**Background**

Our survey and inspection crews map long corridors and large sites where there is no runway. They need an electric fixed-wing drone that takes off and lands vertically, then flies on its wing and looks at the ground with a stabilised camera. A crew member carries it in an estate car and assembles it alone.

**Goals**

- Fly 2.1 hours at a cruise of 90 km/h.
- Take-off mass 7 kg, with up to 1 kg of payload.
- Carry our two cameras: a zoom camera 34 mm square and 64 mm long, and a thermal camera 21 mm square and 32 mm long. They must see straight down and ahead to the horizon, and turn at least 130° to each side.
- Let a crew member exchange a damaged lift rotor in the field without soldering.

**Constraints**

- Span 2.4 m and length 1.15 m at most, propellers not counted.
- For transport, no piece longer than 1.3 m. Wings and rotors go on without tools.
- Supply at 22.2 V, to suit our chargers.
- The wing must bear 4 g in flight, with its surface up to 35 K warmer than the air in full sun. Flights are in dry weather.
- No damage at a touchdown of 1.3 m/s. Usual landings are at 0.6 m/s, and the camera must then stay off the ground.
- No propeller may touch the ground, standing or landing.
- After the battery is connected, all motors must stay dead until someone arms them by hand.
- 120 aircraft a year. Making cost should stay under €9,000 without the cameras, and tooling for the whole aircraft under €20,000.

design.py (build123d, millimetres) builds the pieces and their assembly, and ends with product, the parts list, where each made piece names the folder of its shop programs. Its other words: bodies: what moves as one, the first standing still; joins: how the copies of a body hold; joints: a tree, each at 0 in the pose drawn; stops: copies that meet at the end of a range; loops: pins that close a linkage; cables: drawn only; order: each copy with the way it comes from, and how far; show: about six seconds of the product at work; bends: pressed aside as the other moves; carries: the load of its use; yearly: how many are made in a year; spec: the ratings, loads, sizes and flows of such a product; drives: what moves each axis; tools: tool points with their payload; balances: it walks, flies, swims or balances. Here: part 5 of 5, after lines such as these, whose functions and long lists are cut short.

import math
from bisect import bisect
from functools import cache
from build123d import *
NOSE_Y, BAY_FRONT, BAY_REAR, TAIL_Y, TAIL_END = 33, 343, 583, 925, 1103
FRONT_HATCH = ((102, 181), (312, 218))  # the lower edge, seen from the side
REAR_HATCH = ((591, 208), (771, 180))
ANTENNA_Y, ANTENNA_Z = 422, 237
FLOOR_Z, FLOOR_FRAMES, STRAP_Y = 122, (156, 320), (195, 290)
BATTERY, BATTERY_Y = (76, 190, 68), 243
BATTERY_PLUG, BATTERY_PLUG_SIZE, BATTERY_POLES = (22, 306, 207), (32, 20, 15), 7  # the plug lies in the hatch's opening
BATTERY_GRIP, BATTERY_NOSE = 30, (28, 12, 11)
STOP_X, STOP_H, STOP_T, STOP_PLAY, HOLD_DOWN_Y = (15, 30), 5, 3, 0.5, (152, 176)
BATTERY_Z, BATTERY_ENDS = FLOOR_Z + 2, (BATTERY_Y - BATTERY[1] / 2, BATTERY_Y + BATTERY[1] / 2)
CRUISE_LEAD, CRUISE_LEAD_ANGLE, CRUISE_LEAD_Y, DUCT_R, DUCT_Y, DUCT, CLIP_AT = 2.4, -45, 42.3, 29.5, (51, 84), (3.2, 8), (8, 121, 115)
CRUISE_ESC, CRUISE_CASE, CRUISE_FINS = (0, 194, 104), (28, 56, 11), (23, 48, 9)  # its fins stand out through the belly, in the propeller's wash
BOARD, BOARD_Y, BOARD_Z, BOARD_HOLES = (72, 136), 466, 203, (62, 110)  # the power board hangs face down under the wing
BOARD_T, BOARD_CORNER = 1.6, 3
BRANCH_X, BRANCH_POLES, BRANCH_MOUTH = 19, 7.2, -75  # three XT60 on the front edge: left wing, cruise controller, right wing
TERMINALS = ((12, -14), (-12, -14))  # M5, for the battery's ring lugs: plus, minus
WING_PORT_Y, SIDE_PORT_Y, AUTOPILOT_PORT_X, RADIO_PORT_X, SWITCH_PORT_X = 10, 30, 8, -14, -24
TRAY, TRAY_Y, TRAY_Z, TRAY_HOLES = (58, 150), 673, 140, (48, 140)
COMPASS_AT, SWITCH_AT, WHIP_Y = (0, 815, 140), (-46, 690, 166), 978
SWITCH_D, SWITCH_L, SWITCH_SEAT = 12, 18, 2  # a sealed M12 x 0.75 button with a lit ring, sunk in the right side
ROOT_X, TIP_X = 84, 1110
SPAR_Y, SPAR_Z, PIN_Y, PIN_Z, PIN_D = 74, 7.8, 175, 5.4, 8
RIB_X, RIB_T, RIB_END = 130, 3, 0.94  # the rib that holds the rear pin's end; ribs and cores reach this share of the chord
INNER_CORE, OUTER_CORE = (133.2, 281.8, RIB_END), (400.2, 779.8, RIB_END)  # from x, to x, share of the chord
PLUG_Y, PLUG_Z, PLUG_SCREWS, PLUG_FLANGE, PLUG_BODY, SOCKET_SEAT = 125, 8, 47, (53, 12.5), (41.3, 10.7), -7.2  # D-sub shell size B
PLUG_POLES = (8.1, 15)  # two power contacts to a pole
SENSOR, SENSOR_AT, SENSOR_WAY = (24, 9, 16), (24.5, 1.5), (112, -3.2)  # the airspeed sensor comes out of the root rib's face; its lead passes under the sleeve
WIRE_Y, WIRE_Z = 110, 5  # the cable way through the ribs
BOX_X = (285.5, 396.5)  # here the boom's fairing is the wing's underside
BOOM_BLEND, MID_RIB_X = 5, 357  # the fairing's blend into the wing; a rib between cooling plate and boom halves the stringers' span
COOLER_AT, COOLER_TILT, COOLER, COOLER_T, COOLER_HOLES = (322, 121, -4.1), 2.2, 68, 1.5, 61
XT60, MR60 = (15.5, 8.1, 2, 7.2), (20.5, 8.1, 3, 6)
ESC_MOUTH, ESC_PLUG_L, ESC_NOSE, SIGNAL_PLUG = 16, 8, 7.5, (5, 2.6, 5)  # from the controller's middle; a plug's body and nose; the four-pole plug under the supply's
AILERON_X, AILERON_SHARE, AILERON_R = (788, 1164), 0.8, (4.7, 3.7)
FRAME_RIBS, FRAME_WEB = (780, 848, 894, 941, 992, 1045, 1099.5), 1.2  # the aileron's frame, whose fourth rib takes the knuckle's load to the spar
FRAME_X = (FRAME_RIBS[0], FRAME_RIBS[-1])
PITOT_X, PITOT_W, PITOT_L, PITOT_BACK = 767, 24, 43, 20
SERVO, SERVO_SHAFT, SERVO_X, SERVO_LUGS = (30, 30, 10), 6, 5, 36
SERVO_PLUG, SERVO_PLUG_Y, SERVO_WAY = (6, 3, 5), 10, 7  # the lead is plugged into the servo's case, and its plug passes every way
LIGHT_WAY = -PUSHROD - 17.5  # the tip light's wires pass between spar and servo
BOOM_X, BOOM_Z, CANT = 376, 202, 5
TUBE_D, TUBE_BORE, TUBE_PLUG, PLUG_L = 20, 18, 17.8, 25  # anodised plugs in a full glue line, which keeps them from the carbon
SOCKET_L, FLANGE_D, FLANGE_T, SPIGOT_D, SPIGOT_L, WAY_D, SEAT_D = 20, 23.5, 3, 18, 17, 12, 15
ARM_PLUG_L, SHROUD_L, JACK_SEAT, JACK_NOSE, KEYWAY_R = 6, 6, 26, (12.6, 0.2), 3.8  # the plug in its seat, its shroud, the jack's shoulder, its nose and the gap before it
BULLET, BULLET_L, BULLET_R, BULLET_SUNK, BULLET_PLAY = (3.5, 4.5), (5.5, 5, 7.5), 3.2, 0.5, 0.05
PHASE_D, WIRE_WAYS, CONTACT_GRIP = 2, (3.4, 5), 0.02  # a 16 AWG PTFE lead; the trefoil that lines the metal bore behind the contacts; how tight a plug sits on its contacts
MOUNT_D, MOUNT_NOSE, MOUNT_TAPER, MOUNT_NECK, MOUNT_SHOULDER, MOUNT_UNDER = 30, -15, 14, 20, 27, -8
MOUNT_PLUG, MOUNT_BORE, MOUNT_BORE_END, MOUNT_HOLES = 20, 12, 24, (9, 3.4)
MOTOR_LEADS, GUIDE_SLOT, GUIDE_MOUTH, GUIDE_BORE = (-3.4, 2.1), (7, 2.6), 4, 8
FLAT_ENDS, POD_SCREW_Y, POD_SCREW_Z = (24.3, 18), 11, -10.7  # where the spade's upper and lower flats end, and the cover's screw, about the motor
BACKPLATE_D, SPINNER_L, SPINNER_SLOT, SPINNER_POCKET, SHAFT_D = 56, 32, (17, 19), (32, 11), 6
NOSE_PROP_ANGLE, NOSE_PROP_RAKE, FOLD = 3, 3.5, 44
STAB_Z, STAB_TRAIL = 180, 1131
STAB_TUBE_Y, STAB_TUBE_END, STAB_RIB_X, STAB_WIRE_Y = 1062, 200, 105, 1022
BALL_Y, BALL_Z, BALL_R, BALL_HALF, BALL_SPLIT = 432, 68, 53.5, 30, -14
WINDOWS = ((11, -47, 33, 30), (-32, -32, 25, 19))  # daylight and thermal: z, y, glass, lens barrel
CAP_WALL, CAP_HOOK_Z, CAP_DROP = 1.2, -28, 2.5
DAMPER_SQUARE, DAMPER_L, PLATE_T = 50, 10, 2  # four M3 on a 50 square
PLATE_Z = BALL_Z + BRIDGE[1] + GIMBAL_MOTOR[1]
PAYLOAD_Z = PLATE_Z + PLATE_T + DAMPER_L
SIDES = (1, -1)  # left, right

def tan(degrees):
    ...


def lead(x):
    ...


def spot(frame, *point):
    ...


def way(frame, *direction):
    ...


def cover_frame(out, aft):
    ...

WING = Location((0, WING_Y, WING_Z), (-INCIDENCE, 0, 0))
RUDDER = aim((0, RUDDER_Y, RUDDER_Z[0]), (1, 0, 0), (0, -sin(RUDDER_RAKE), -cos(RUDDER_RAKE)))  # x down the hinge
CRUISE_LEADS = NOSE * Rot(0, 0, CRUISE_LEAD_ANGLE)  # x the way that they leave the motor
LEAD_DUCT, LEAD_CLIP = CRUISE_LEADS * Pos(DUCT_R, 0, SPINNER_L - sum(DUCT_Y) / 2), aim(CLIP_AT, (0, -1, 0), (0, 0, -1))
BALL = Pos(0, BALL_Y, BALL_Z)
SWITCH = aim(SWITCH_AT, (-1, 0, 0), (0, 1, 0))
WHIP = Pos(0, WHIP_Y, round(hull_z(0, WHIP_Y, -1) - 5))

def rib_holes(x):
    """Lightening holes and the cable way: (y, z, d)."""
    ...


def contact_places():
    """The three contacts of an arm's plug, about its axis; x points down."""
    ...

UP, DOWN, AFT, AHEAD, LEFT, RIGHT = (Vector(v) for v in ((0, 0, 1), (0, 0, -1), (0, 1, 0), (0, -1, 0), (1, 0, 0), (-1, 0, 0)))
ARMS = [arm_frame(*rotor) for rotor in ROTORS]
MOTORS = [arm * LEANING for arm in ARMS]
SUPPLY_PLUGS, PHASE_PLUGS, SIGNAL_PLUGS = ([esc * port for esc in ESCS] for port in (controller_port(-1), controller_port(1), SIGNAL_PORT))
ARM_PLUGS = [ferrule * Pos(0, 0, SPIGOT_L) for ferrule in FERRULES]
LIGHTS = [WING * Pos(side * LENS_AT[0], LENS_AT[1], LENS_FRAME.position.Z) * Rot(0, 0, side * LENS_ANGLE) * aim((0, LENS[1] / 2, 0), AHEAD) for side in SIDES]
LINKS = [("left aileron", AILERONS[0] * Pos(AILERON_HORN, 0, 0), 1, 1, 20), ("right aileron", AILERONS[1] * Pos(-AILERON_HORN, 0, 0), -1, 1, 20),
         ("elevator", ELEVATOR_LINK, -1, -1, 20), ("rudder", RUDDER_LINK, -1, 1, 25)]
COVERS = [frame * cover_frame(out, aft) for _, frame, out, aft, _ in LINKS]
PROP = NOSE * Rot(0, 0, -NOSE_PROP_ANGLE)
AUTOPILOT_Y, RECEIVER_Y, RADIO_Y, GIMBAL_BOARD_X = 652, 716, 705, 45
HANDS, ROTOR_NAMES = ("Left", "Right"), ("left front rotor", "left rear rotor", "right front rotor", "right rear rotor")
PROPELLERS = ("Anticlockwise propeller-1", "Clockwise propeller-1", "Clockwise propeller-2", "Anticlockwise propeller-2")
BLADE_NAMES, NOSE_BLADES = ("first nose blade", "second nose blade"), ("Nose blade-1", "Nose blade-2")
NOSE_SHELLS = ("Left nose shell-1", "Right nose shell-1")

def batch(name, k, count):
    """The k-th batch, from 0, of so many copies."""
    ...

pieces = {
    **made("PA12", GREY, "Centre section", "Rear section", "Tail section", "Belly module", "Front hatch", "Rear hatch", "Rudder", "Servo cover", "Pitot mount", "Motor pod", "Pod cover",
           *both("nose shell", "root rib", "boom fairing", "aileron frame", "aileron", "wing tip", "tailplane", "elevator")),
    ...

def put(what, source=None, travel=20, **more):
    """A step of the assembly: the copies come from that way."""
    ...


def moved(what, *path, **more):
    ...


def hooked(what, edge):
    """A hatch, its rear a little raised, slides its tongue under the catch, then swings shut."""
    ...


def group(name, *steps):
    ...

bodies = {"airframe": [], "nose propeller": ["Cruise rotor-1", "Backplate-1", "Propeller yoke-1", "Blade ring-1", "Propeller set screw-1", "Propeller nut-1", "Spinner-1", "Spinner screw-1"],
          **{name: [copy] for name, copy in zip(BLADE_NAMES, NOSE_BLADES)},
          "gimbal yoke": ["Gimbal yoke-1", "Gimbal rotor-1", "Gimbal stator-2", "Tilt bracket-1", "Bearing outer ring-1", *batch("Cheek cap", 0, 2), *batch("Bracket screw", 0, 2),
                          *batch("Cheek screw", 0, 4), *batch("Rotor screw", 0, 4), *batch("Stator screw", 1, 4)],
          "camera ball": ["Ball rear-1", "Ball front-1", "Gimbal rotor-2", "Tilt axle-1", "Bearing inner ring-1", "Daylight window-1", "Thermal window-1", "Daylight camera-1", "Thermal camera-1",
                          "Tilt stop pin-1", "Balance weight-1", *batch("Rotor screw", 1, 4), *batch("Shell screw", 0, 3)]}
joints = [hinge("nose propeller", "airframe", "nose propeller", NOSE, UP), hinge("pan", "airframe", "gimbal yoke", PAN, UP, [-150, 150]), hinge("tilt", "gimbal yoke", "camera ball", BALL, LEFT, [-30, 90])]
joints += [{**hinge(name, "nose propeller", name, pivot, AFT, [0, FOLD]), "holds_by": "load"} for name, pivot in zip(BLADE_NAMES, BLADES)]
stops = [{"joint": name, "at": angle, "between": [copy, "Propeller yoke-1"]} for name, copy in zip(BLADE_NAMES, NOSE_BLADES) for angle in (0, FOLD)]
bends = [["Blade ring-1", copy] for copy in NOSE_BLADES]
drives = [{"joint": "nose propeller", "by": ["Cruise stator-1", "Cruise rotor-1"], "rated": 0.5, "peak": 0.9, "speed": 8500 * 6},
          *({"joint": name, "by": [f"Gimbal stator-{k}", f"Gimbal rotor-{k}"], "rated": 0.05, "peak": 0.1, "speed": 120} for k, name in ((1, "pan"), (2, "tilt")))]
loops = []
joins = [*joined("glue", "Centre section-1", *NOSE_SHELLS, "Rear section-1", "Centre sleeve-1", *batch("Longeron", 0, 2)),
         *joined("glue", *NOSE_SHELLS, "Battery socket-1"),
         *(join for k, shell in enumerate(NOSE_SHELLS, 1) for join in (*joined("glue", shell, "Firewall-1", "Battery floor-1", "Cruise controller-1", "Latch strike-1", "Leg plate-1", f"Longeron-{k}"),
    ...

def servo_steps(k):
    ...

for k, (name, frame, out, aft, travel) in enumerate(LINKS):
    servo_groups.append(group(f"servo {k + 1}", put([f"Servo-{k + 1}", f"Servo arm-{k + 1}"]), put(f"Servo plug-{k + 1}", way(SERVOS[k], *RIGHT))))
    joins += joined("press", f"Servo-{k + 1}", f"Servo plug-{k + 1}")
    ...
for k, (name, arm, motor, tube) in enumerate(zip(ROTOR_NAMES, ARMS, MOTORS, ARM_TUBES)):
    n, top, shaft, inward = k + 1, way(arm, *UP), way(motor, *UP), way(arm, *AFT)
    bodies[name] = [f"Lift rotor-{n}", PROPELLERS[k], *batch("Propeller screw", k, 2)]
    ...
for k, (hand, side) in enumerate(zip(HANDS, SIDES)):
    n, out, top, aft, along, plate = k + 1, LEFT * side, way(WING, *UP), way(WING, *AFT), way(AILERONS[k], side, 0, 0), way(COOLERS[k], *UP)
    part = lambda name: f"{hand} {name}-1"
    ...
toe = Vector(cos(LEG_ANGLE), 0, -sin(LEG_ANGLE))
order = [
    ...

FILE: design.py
    group("tail", put("Tail section-1"), put("Rudder-1", AFT, 45), put("Rudder pin-1", way(RUDDER, *RIGHT), 150), *servo_steps(3), put("Tail tube-1", LEFT, 220),
          put("Elevator rod-1", LEFT, 220), put("Left elevator-1", LEFT, 210), put("Right elevator-1", RIGHT, 210), put("Left tailplane-1", LEFT, 210), put("Right tailplane-1", RIGHT, 210),
          put(batch("Tailplane screw", 0, 2), DOWN), *servo_steps(2), put("Radio aerial-1", DOWN, 40), put("Tail leg-1", DOWN, 30), put("Tail foot-1", DOWN)),
    group("nose", put(NOSE_SHELLS[0]), put(NOSE_SHELLS[1], RIGHT)),
    group("legs", put("Leg bow-1"), put("Foot-1", toe), put("Foot-2", Vector(-toe.X, 0, toe.Z))),
    group("cruise drive", put("Firewall-1"), put(["Cruise stator-1", "Cruise rotor-1"], AFT, 40), put(batch("Cruise motor screw", 0, 4), AHEAD)),
    group("avionics", put("Avionics tray-1"), put("Data radio-1", DOWN), put("Satellite receiver-1", UP), put(batch("Autopilot damper", 0, 4), UP), put("Autopilot-1", UP)),
    group("hatch", put("Front hatch-1"), put("Hatch latch-1", DOWN, 30)),
    group("cameras", put("Ball front-1"), put(["Daylight window-1", "Thermal window-1"], AHEAD, 30), put(["Daylight camera-1", "Thermal camera-1"], AFT, 40)),
    group("tilt drive", put("Tilt bracket-1"), put(["Gimbal stator-2", "Gimbal rotor-2"], RIGHT), put(batch("Stator screw", 1, 4), LEFT)),
    group("damped plate", put("Gimbal plate-1"), put("Cable bush-1", UP), put("Pan stop screw-1", DOWN), put("Pan stop nut-1", UP), put(batch("Damper", 0, 4), UP), put(batch("Damper screw", 0, 4), DOWN)),
    group("ball", put("Ball rear-1"), put("Balance weight-1", AHEAD, 60)),
    group("idler", put(["Bearing outer ring-1", "Bearing inner ring-1"]), put("Tilt axle-1", RIGHT)),
    group("gimbal", put("Gimbal yoke-1"), put(["Gimbal stator-1", "Gimbal rotor-1"], UP), put(batch("Rotor screw", 0, 4), DOWN), put("@ball", DOWN, 110), put("@tilt drive", LEFT, 30),
          put(batch("Bracket screw", 0, 2), LEFT), moved(batch("Rotor screw", 1, 4), RIGHT * 20, AHEAD * 70), put("@idler", RIGHT),
          put("Tilt stop pin-1", RIGHT), put("@cameras", AHEAD, 90), put(batch("Shell screw", 0, 3), AFT, 70), moved("Cheek cap-1", UP * CAP_DROP, LEFT * 30), moved("Cheek cap-2", UP * CAP_DROP, RIGHT * 30),
          put(batch("Cheek screw", 0, 4), UP), put("@damped plate", UP), put(batch("Stator screw", 0, 4), UP),
          put("Payload tray-1", UP), put(batch("Damper screw", 1, 4), UP), put("Gimbal controller-1", UP)),
    group("payload", put("Belly module-1"), put("@gimbal", UP, 180), put(batch("Payload screw", 0, 4), UP, 40)),

    put("Centre section-1"), put("Centre sleeve-1", LEFT, 180), put(batch("Longeron", 0, 2), AHEAD, 270), put(batch("Cover insert", 0, 2), LEFT), put(batch("Cover insert", 1, 2), RIGHT),
    put("Antenna jack-1", DOWN, 100), put("Antenna nut-1", UP), put("Antenna-1", UP), put("Power board-1", DOWN, 60), put(batch("Board screw", 0, 4), DOWN, 60),
    put("Root socket-1", LEFT), put(batch("Socket screw", 0, 2), LEFT), put("Root socket-2", RIGHT), put(batch("Socket screw", 1, 2), RIGHT),
    put("@nose", AHEAD, 30), put("Rear section-1", AFT, 30), put("@tail", AFT), put(batch("Keel insert", 0, 4), DOWN), put("Leg plate-1", UP, 140), put("@legs", DOWN), put(batch("Leg screw", 0, 2), DOWN),
    moved("@cruise drive", AFT * 130, UP * 120), moved("Battery floor-1", UP * 40, AHEAD * 36, UP * 100), put("Cruise controller-1", UP, 140), moved("Battery socket-1", AHEAD * 24, UP * 50),
    put("Cover insert-5", UP), moved("Compass-1", UP * 5, AHEAD * 100, UP * 70), moved("@avionics", UP * 2, AHEAD * 180, DOWN * 100), put(batch("Tray screw", 0, 4), UP, 90),
    put("Arming switch-1", RIGHT, 30), moved("Switch nut-1", LEFT * 17, UP * 8, LEFT * 12, UP * 60),
    hooked("Rear hatch-1", REAR_HATCH), put("Cover screw-5", UP),
    put("Joiner-1", LEFT, 400), put("@wing 1", LEFT, 230), put("@wing 2", RIGHT, 230),
    put(batch("Latch keeper", 0, 2), way(WING, *UP)), put(batch("Wing latch", 0, 2), way(WING, *UP)), put(batch("Latch screw", 0, 6), way(WING, *UP)),
    *(put(f"@arm {k + 1}", way(arm, *AHEAD), 40) for k, arm in enumerate(ARMS)),
    moved("Battery-1", UP * (STOP_H + 0.4), AHEAD * 35, UP * 120), put(batch("Battery strap", 0, 2), in_place="threaded"), moved("Battery plug-1", AHEAD * 20, UP * 50),
    hooked("@hatch", FRONT_HATCH),
    moved("Latch strike-1", AFT * 5, DOWN * 6 + RIGHT * 13, DOWN * 8, AFT * 50, DOWN * 140),
    put("@payload", DOWN, 110), put(batch("Keel screw", 0, 4), DOWN), put(batch("Cover screw", 0, 2), LEFT), put(batch("Cover screw", 1, 2), RIGHT),
    put("Backplate-1", AHEAD, 30), put(["Propeller yoke-1", *NOSE_BLADES, "Blade ring-1"], AHEAD), put("Propeller set screw-1", way(PROP, *AFT)), put("Propeller nut-1", AHEAD), put("Spinner-1", AHEAD, 30), put("Spinner screw-1", AHEAD),
    *(step for k, motor in enumerate(MOTORS) for step in (put(PROPELLERS[k], way(motor, *UP)), put(batch("Propeller screw", k, 2), way(motor, *UP)))),
]


def cable(d, colour, *route):
    """Straight runs whose corners are rounded to over three diameters; a name in the route hands the cable over to that body."""
    body, stops = "airframe", []
    for item in route:
        if isinstance(item, str):
            body = item
        else:
            stops.append((body, Vector(item)))
    runs = [(b - a).normalized() for (_, a), (_, b) in zip(stops, stops[1:])]
    through = [(*stops[0], runs[0])]
    for (body, at), before, after in zip(stops[1:], runs, runs[1:]):
        reach = max(3.4 * d * tan(before.get_angle(after) / 2), 1)
        through += [(body, at - before * reach, before), (body, at + after * reach, after)]
    return {"d": d, "finish": f"{colour} rubber", "through": [[body, list(at), list(run)] for body, at, run in through + [(*stops[-1], runs[-1])]]}


def wires(d, colours, *route):
    """Single wires side by side."""
    shifts = [Vector(1, 1, 1) * 0.6 * d * (k - (len(colours) - 1) / 2) for k in range(len(colours))]
    return [cable(d, colour, *(item if isinstance(item, str) else Vector(item) + shift for item in route)) for colour, shift in zip(colours, shifts)]


def rib_way(x, k, aside=0, up=0):
    """A point in the k-th hole of the rib at x."""
    y, z, _ = rib_holes(x)[k]
    return x, y + aside, z + up


PARTS_Z, PORT_Z = BOARD_Z - BOARD_T, BOARD_Z - 4  # the board's face; the mouths of its sockets
POLES, SERVO_WIRES, PHASES = ("red", "black"), ("brown", "red", "orange"), ("red", "yellow", "blue")
AUTOPILOT_TOP, GIMBAL_Z = TRAY_Z + 21, PAYLOAD_Z + PLATE_T + 5
BRANCH_Y, BRANCH_Z, TERMINAL_Z = BOARD_Y + BRANCH_MOUTH, PARTS_Z - 4.1, PARTS_Z - 8
BOARD_END, BOARD_SIDE = BOARD_Y + BOARD[1] / 2, BOARD[0] / 2

# Rails, all from the power board:
#   22.2 V, 9 A in cruise, 52 A in hover, 95 A in transition, 175 A for a second or two with all five motors flat out: fused battery, anti-spark plug, 10 AWG pair, ring lugs, shunts;
#   12 AWG pairs with XT60 plugs, behind a 40 A fuse to the cruise controller and behind a 60 A fuse to each wing root (26 A in hover, 68 A for seconds, over two 40 A contacts a pole);
#   14 AWG pairs on to the lift controllers' XT60 plugs (13 A in hover, 34 A for seconds). The wing pairs are looped, so that a root socket can be drawn out and the board lowered.
#   Three 5 A converters, each behind its own fuse. 7.4 V: the four servos (4.8 A stalled), the airspeed sensor, and the tip lights, each through 270 ohm at its root plug.
#   5 V: autopilot, receiver, compass, arming circuit. 12 V: gimbal and radio
# Lift motors (18 A a phase in hover, 38 A for seconds): a 40 A controller each, an MR60 plug, three 16 AWG PTFE phases through the boom to the arm's 3.5 bullets; from there the motor's own leads.
# Cruise motor: 60 A controller, three 14 AWG PTFE phases. All five commutate without sensors, and take their orders over CAN.
# Ailerons, tip lights, lift controllers, airspeed sensor: the five signal pins of the root plug (7.4 V, pulse, enable, CAN high and low). Elevator and rudder: the autopilot's servo rail.
# Gimbal motors and their encoders, cameras: the gimbal controller, through the pan motor's hollow shaft and the tilt axle; video goes on to the radio. Its two leads are looped,
# so that the belly module can be lowered and unplugged. The pitot's two hoses, total and static, run through the front holes and channels to the sensor.
# Antennas: coaxial leads to receiver and radio. Arming switch: it toggles a latch on the power board, which is off whenever a battery is plugged in, and its ring is lit while the motors are armed.
# Each wing and the cruise controller has an enable line of its own. The autopilot's "flying" line locks the switch out, holds the wings' lines if they are on, and only then enables the cruise motor;
# it can neither arm nor disarm. A radio command stops the motors over CAN, the switch does so on the ground, and the battery plug cuts everything.
cables = []
for k, (colour, pole) in enumerate(zip(POLES, SIDES)):
    x, (_, plug_y, plug_z), (in_x, in_y) = BATTERY_PLUG[0] + pole * BATTERY_POLES, BATTERY_PLUG, TERMINALS[k]
    back, out_x, esc_y = plug_y - BATTERY_GRIP, -pole * BRANCH_POLES / 2, CRUISE_ESC[1] + 18 + pole * 4
    cables += [cable(5, colour, (x, back - 56, BATTERY_Z + BATTERY[2]), (x, back - 32, plug_z + 7), (x, back - 12, plug_z), (x, back, plug_z)),
               cable(5, colour, (x, plug_y + BATTERY_PLUG_SIZE[1], plug_z), (x, BAY_FRONT + 11, plug_z), (x, BAY_FRONT + 31, 183), (in_x, BOARD_Y + in_y - 36, 183),
                     (in_x, BOARD_Y + in_y - 18, TERMINAL_Z), (in_x, BOARD_Y + in_y - 4, TERMINAL_Z)),
               cable(4, colour, (out_x, BRANCH_Y, BRANCH_Z), (out_x, 369 - 5 * k, BRANCH_Z), (-56, 367 - 5 * k, 148 + 7 * k), (-56, 270, 146 + 7 * k),
                     (-54, esc_y, 132 + 4 * k), (-42, esc_y, 112.5), (-14, esc_y, 112.5))]
for colour, lane in zip(PHASES, (-1, 0, 1)):
    aside, out = lane * (CRUISE_LEAD + 0.1), SPINNER_L - CRUISE_LEAD_Y
    cables.append(cable(CRUISE_LEAD, colour, spot(CRUISE_LEADS, math.sqrt(21 ** 2 - aside ** 2), aside, out), spot(CRUISE_LEADS, DUCT_R, aside, out), spot(CRUISE_LEADS, DUCT_R, aside, SPINNER_L - DUCT_Y[1] - 4),
                        spot(LEAD_CLIP, 0, aside, 7), spot(LEAD_CLIP, 0, aside, -7), (CLIP_AT[0] + aside, FLOOR_FRAMES[0] - 10, 112), (CLIP_AT[0] + aside, CRUISE_ESC[1] - CRUISE_CASE[1] / 2, 112)))
cables.append(cable(2, "white", (-BOARD_SIDE, BOARD_Y + SIDE_PORT_Y, PORT_Z), (-44.5, BOARD_Y + SIDE_PORT_Y, PORT_Z), (-40, BOARD_Y + SIDE_PORT_Y, 172), (-41, 395, 172), (-58, 362, 165), (-58, 240, 160),
                    (-54, 200, 142), (-42, 200, 112.5), (-14, 200, 112.5)))

for side in SIDES:
    def in_wing(*points):
        return [spot(WING, side * x, y, z) for x, y, z in points]

    def outboard(k, aside, up, last):
        return [rib_way(x, k, aside, up) for x in (RIB_X - 4, BOX_X[0], BOX_X[1], OUTER_CORE[1] - 120)[:last]]

    def over_controller(k, aside):
        """From the root to the outer core, over a controller's plugs and under the middle rib's top."""
        root, inner, outer = outboard(k, aside, 4, 3)
        return root, inner, *((x, inner[1], z) for x, z in ((COOLER_AT[0] - 26, 12.2), (COOLER_AT[0] + 25, 12.2), (MID_RIB_X - 2, 9.8))), outer

    plug, socket, link = ROOT_X + 9.5, ROOT_X + SOCKET_SEAT - 8, LINKS[side < 0][1]
    for colour, pole in zip(POLES, SIDES):
        x, lane, loop = side * BRANCH_X - pole * BRANCH_POLES / 2, side * (52.5 - 2.5 * pole), 366.5 + 2.5 * pole * -side
        end = spot(WING, side * socket, PLUG_Y + pole * sum(PLUG_POLES) / 2, PLUG_Z)
        cables.append(cable(4, colour, (x, BRANCH_Y, BRANCH_Z), (x, loop, BRANCH_Z), (lane, loop, 214 + 3 * pole), (lane, 402, 198), (lane, end.Y, end.Z), end))
        for k, rear in ((1, -1), (2, 1)):
            contact, port = PLUG_Y + pole * PLUG_POLES[pole == rear], SUPPLY_PLUGS[k - side]
            cables.append(cable(3, colour, *in_wing((plug, contact, PLUG_Z - pole * 2), (plug + 7, contact, PLUG_Z - pole * 2),
                                                    rib_way(RIB_X - 4, k, pole * 2.2, -2 - pole * 1.6), rib_way(BOX_X[0] - 6, k, pole * 3, -1.5)),
                                spot(port, -ESC_PLUG_L - 3, side * pole * XT60[3] / 2, 0), spot(port, -ESC_PLUG_L, side * pole * XT60[3] / 2, 0)))
    cables.append(cable(2.5, "white", (side * BOARD_SIDE, BOARD_Y + WING_PORT_Y, PORT_Z), (side * 45, BOARD_Y + WING_PORT_Y, PORT_Z), (side * 45, 460, PORT_Z),
                        *in_wing((45, PLUG_Y, 1), (60, PLUG_Y, PLUG_Z - 3), (socket, PLUG_Y, PLUG_Z - 3))))

    def from_plug(aside):
        return (plug, PLUG_Y + aside, PLUG_Z + 3.5), (plug + 8, PLUG_Y + aside, PLUG_Z + 5)

    for k, rear in ((1, -1), (2, 1)):
        signal, phase, motor = SIGNAL_PLUGS[k - side], PHASE_PLUGS[k - side], 1 - side + (rear < 0)  # each controller feeds the farther motor: its plate can be lowered to unplug it
        cables.append(cable(1.5, "white", *in_wing(*from_plug(rear * 0.9), rib_way(RIB_X - 4, k, 3.5, 2), rib_way(BOX_X[0] - 6, k, 0, -1.5)), spot(signal, -4, 0, 0.3), spot(signal, -1, 0, 0.3)))
        for colour, (x, y), lane, tier in zip(PHASES, contact_places(), (-1, 0, 1), (0, 1, -1)):
            start, contact = spot(phase, -ESC_PLUG_L, side * rear * tier * MR60[3], 0), ARM_PLUGS[motor] * Pos(x, y, 0)
            bend, exit_x = Vector(side * (BOOM_X + rear * 2.3), start.Y, start.Z), lane * MOTOR_LEADS[1]
            cables += [cable(PHASE_D, colour, start, bend, (bend.X, bend.Y - rear * 24, BOOM_Z + 3.2 * tier), spot(contact, 0, 0, SOCKET_L + PLUG_L - SPIGOT_L + 8),
                             spot(contact, 0, 0, JACK_NOSE[1] + BULLET_SUNK + BULLET_L[2])),
                       cable(PHASE_D, colour, *(spot(MOTORS[motor], exit_x, along, MOTOR_LEADS[0]) for along in (math.sqrt(18 ** 2 - exit_x ** 2), FLAT_ENDS[0] + GUIDE_MOUTH)),
                             spot(ARMS[motor], exit_x, MOUNT_SHOULDER + MOUNT_PLUG + 4, 0.8), spot(contact, 0, 0, -SPIGOT_L - FLANGE_T - PLUG_L - 8), spot(contact, 0, 0, -BULLET_L[1]))]
    servo, light = link * cover_frame(side, 1) * Pos(0, SERVO_PLUG_Y, 0), LIGHTS[side < 0]
    cables += [*wires(1, SERVO_WIRES, *in_wing(*from_plug(2.8), *over_controller(2, 1), rib_way(OUTER_CORE[1] - 120, 2), rib_way(AILERON_X[0] + 3.5, 2)),
                     spot(servo, -side * 38, 28, 0), spot(servo, -side * 30, 28, 0), spot(servo, -side * 30, 0, 0), spot(servo, -side * SERVO[0] / 2, 0, 0)),
               *wires(1, POLES, *in_wing(*from_plug(-2.6), *over_controller(1, 0), rib_way(OUTER_CORE[1] - 120, 1), rib_way(AILERON_X[0] + 6, 1)),
                     spot(link, -side * 12, LIGHT_WAY, 3), spot(link, side * 46, LIGHT_WAY, 3), *in_wing((FRAME_RIBS[2] - 10, WIRE_Y, WIRE_Z), (FRAME_X[1] + 4, WIRE_Y, WIRE_Z)),
                     spot(light, 0, 0, -38) + UP * 2, spot(light, 0, 0, -14), spot(light, 0, 0, -4))]
    if side > 0:
        sensor, (y, z), (under, low) = ROOT_X + 1 + SENSOR[2], SENSOR_AT, SENSOR_WAY
        cables.append(cable(1.5, "white", *in_wing((plug, PLUG_Y - 3, PLUG_Z - 4.4), (plug + 6, PLUG_Y - 3, 0.9), (under, WIRE_Y, 0.6), (under, SPAR_Y + 12, -0.2), (under, SPAR_Y + 4, low),
                                                   (under, SPAR_Y - 4, low), (under, SPAR_Y - 12, -0.2), (under, y + 10, -0.2), (sensor, y + 10, -0.2))))
        for pole in SIDES:
            cables.append(cable(3, "white", *in_wing((PITOT_X, lead(PITOT_X) + 9, pole * 1.5), (PITOT_X, 48 + pole * 1.7, 2.5 + pole * 1.5), *outboard(0, pole * 1.7, 0, 4)[::-1],
                                                     (sensor + 9, y + 3 + pole * 3, z), (sensor, y + 3 + pole * 3, z))))

elevator_servo, rudder_servo = COVERS[2] * Pos(0, -SERVO_PLUG_Y, 0), COVERS[3] * Pos(0, SERVO_PLUG_Y, 0)


def from_autopilot(x, y, rise):
    return (x, AUTOPILOT_Y + y, AUTOPILOT_TOP - 4), (x, AUTOPILOT_Y + y, AUTOPILOT_TOP + rise)


def slack(z):
    """A wave in the tail cone: a servo's lead can be drawn out so far."""
    return (-18, 835, z), (20, 855, z), (-18, 875, z)


cables += [
    cable(4, "white", *from_autopilot(16, -31, 30), (AUTOPILOT_PORT_X, BAY_REAR - 10, PORT_Z), (AUTOPILOT_PORT_X, BOARD_END, PORT_Z)),
    cable(2, "red", (RADIO_PORT_X, BOARD_END, PORT_Z), (RADIO_PORT_X, BOARD_END + 14, PORT_Z), (-8, BAY_REAR - 14, TRAY_Z - 6), (-8, RADIO_Y - 25, TRAY_Z - 6)),
    cable(2, "grey", (0, ANTENNA_Y, ANTENNA_Z - 13), (0, ANTENNA_Y, 216), (-14, 470, 216), (-14, 520, 216), (-14, BAY_REAR, 202), (-6, 680, 180), (-6, RECEIVER_Y - 10, 176), (-6, RECEIVER_Y - 10, TRAY_Z + 12)),
    cable(2, "grey", (0, RADIO_Y + 25, TRAY_Z - 6), (0, COMPASS_AT[1] + 30, TRAY_Z - 6), (0, WHIP_Y - 40, 132), spot(WHIP, 0, -16, 12), spot(WHIP, 0, -2, 12)),
    cable(2, "white", *from_autopilot(16, 31, 8), (14, RECEIVER_Y - 6.5, AUTOPILOT_TOP + 8), (14, RECEIVER_Y - 6.5, TRAY_Z + 8)),
    cable(2, "white", *from_autopilot(16, 18.5, 14), (7, TRAY_Y + 68, AUTOPILOT_TOP + 12), (7, TRAY_Y + 68, TRAY_Z - 6), (7, RADIO_Y + 25, TRAY_Z - 6)),
    cable(2, "white", *from_autopilot(16, 6, 19), (6, 745, 178), (6, COMPASS_AT[1] - 24, COMPASS_AT[2] + 3), (6, COMPASS_AT[1] - 10, COMPASS_AT[2] + 3)),
    *(cable(1, colour, (SWITCH_PORT_X + pin, BOARD_END, PORT_Z), (SWITCH_PORT_X + pin, BAY_REAR + 20, PORT_Z - 1), spot(SWITCH, pin, 0, -SWITCH_L - 7 - 0.6 * pin), spot(SWITCH, pin, 0, -SWITCH_L))
      for colour, pin in zip(("white", "black", "red", "blue"), (-3, -1, 1, 3))),
    *wires(1, SERVO_WIRES, *from_autopilot(-16, 18.5, 12), (-12, 750, 172), *slack(154), (-3, TAIL_Y, 152), (0, 975, 156), (0, STAB_WIRE_Y - 14, STAB_Z), (0, STAB_WIRE_Y, STAB_Z), spot(elevator_servo, SERVO[0] / 2, 0, 0)),
    *wires(1, SERVO_WIRES, *from_autopilot(-16, 6, 17), (-10, 750, 177), *slack(159), (2, TAIL_Y, 157), (3, 962, 162), (3, 985, 192), spot(rudder_servo, 34, 0, 0), spot(rudder_servo, SERVO[0] / 2, 0, 0)),
    cable(2, "red", (BOARD_SIDE, BOARD_Y + SIDE_PORT_Y, PORT_Z), (44.5, BOARD_Y + SIDE_PORT_Y, PORT_Z), (40, BOARD_Y + SIDE_PORT_Y, 176), (30, 535, 172), (8, 525, 176),
          (GIMBAL_BOARD_X - 9, BALL_Y + 7, 176), (GIMBAL_BOARD_X - 9, BALL_Y + 7, GIMBAL_Z)),
    cable(2, "white", (GIMBAL_BOARD_X + 9, BALL_Y + 7, GIMBAL_Z), (GIMBAL_BOARD_X + 9, BALL_Y + 7, 173), (30, 500, 166), (30, 555, 150), (-20, 520, 140),
          (8, BAY_REAR - 14, TRAY_Z - 6), (8, RADIO_Y - 25, TRAY_Z - 6)),
    *wires(0.8, PHASES, (GIMBAL_BOARD_X - 15, BALL_Y + 9, GIMBAL_Z), (8, BALL_Y + 12, GIMBAL_Z), (8, BALL_Y + 12, PLATE_Z + PLATE_T)),
    *wires(0.8, PHASES, (GIMBAL_BOARD_X - 15, BALL_Y, GIMBAL_Z), (1.2, BALL_Y, GIMBAL_Z), "gimbal yoke", *[spot(BALL, *p) for p in ((1.2, 0, 56), (41, 0, 56), (42, 8, 38), (42, 7, 16))]),
    cable(1.2, "white", (GIMBAL_BOARD_X - 15, BALL_Y - 12, GIMBAL_Z), (8, BALL_Y - 12, GIMBAL_Z), (8, BALL_Y - 12, PLATE_Z + PLATE_T)),
    cable(1.2, "white", (GIMBAL_BOARD_X - 15, BALL_Y - 8, GIMBAL_Z), (0.4, BALL_Y - 1.9, GIMBAL_Z), "gimbal yoke", *[spot(BALL, *p) for p in ((0.4, -1.9, 56), (41, -1.9, 56), (42, -8, 38), (42, -7, 16))]),
    cable(1.5, "black", (GIMBAL_BOARD_X - 15, BALL_Y - 4, GIMBAL_Z + 2), (-1.2, BALL_Y, GIMBAL_Z + 2), "gimbal yoke", *[spot(BALL, *p) for p in ((-1.2, 0, 56), (-44, 0, 56), (-45, 0, 0))],
          "camera ball", spot(BALL, -17, 0, 0)),
    cable(1.5, "black", "camera ball", *[spot(BALL, *p) for p in ((0, 14, WINDOWS[0][0] - 17), (0, 14, WINDOWS[1][0]), (0, WINDOWS[1][1] + 34, WINDOWS[1][0]))]),
]

HOVER = dict(zip(ROTOR_NAMES, (1, -1, -1, 1)))  # diagonal rotors turn the same way

product = {
    "name": "VTOL fixed-wing survey drone", "yearly": 120, "balances": True,
    "pieces": pieces, "bodies": bodies, "joins": joins, "joints": joints, "stops": stops, "bends": bends, "loops": loops, "drives": drives, "cables": cables, "order": order,
    "carries": [{"on": ["Payload tray-1"], "newtons": 10}],
    "tools": [{"on": "Payload tray-1", "at": [0, BALL_Y, BALL_Z], "payload_kg": 1}],
    "spec": {"size": [2400, 1150, None], "grams": 7000, "volts": 22.2, "run_hours": 2.1,
             "loads": [*({"on": f"Motor mount-{k + 1}", "newtons": 36, "way": [0, 0, 1]} for k in range(4)),  # full thrust on a fresh battery, twice that of hovering
                       *({"on": f"Spar-{k + 1}", "newtons": 92, "way": [0, 0, 1], "at": list(spot(WING, side * 725, SPAR_Y, SPAR_Z))} for k, side in enumerate(SIDES)),  # the outer wing at 4 g
                       *({"on": f"Foot-{k + 1}", "newtons": 480, "way": [0, 0, 1]} for k in range(2)),  # a touchdown at 1.3 m/s
                       {"on": "Centre sleeve-1", "newtons": 140, "way": [0, 0, -1]}],  # a landing at 3 g, with the weight
             "work": [{"drive": f"{name} servo", "by": "motor", "out": name, "travel": 2 * travel, "newtons": 100, "rated": 400} for name, *_, travel in LINKS]},
    "show": [{"move": dict.fromkeys(BLADE_NAMES, FOLD), "seconds": 0.3},
             {"move": {name: 1080 * turn for name, turn in HOVER.items()}, "seconds": 1.2, "steady": True},
             {"move": {**{name: 1800 * turn for name, turn in HOVER.items()}, **dict.fromkeys(BLADE_NAMES, 0), "nose propeller": 720, "tilt": 45}, "seconds": 1, "steady": True},
             {"light": True, "seconds": 0.3},
             {"move": {"nose propeller": 1440, "left aileron servo": 20, "right aileron servo": -20, "elevator servo": -20, "rudder servo": 25, "pan": 90}, "seconds": 1, "steady": True},
             {"move": {"nose propeller": 2340, "left aileron servo": -20, "right aileron servo": 20, "elevator servo": 20, "rudder servo": -25, "pan": -90, "tilt": 90}, "seconds": 1.4, "steady": True},
             {"move": {"nose propeller": 2880, "left aileron servo": 0, "right aileron servo": 0, "elevator servo": 0, "rudder servo": 0, "pan": 0, "tilt": 0}, "seconds": 0.8, "steady": True},
             {"move": {**{name: 2520 * turn for name, turn in HOVER.items()}, **dict.fromkeys(BLADE_NAMES, FOLD), "nose propeller": 2970}, "seconds": 0.8, "steady": True}],
}
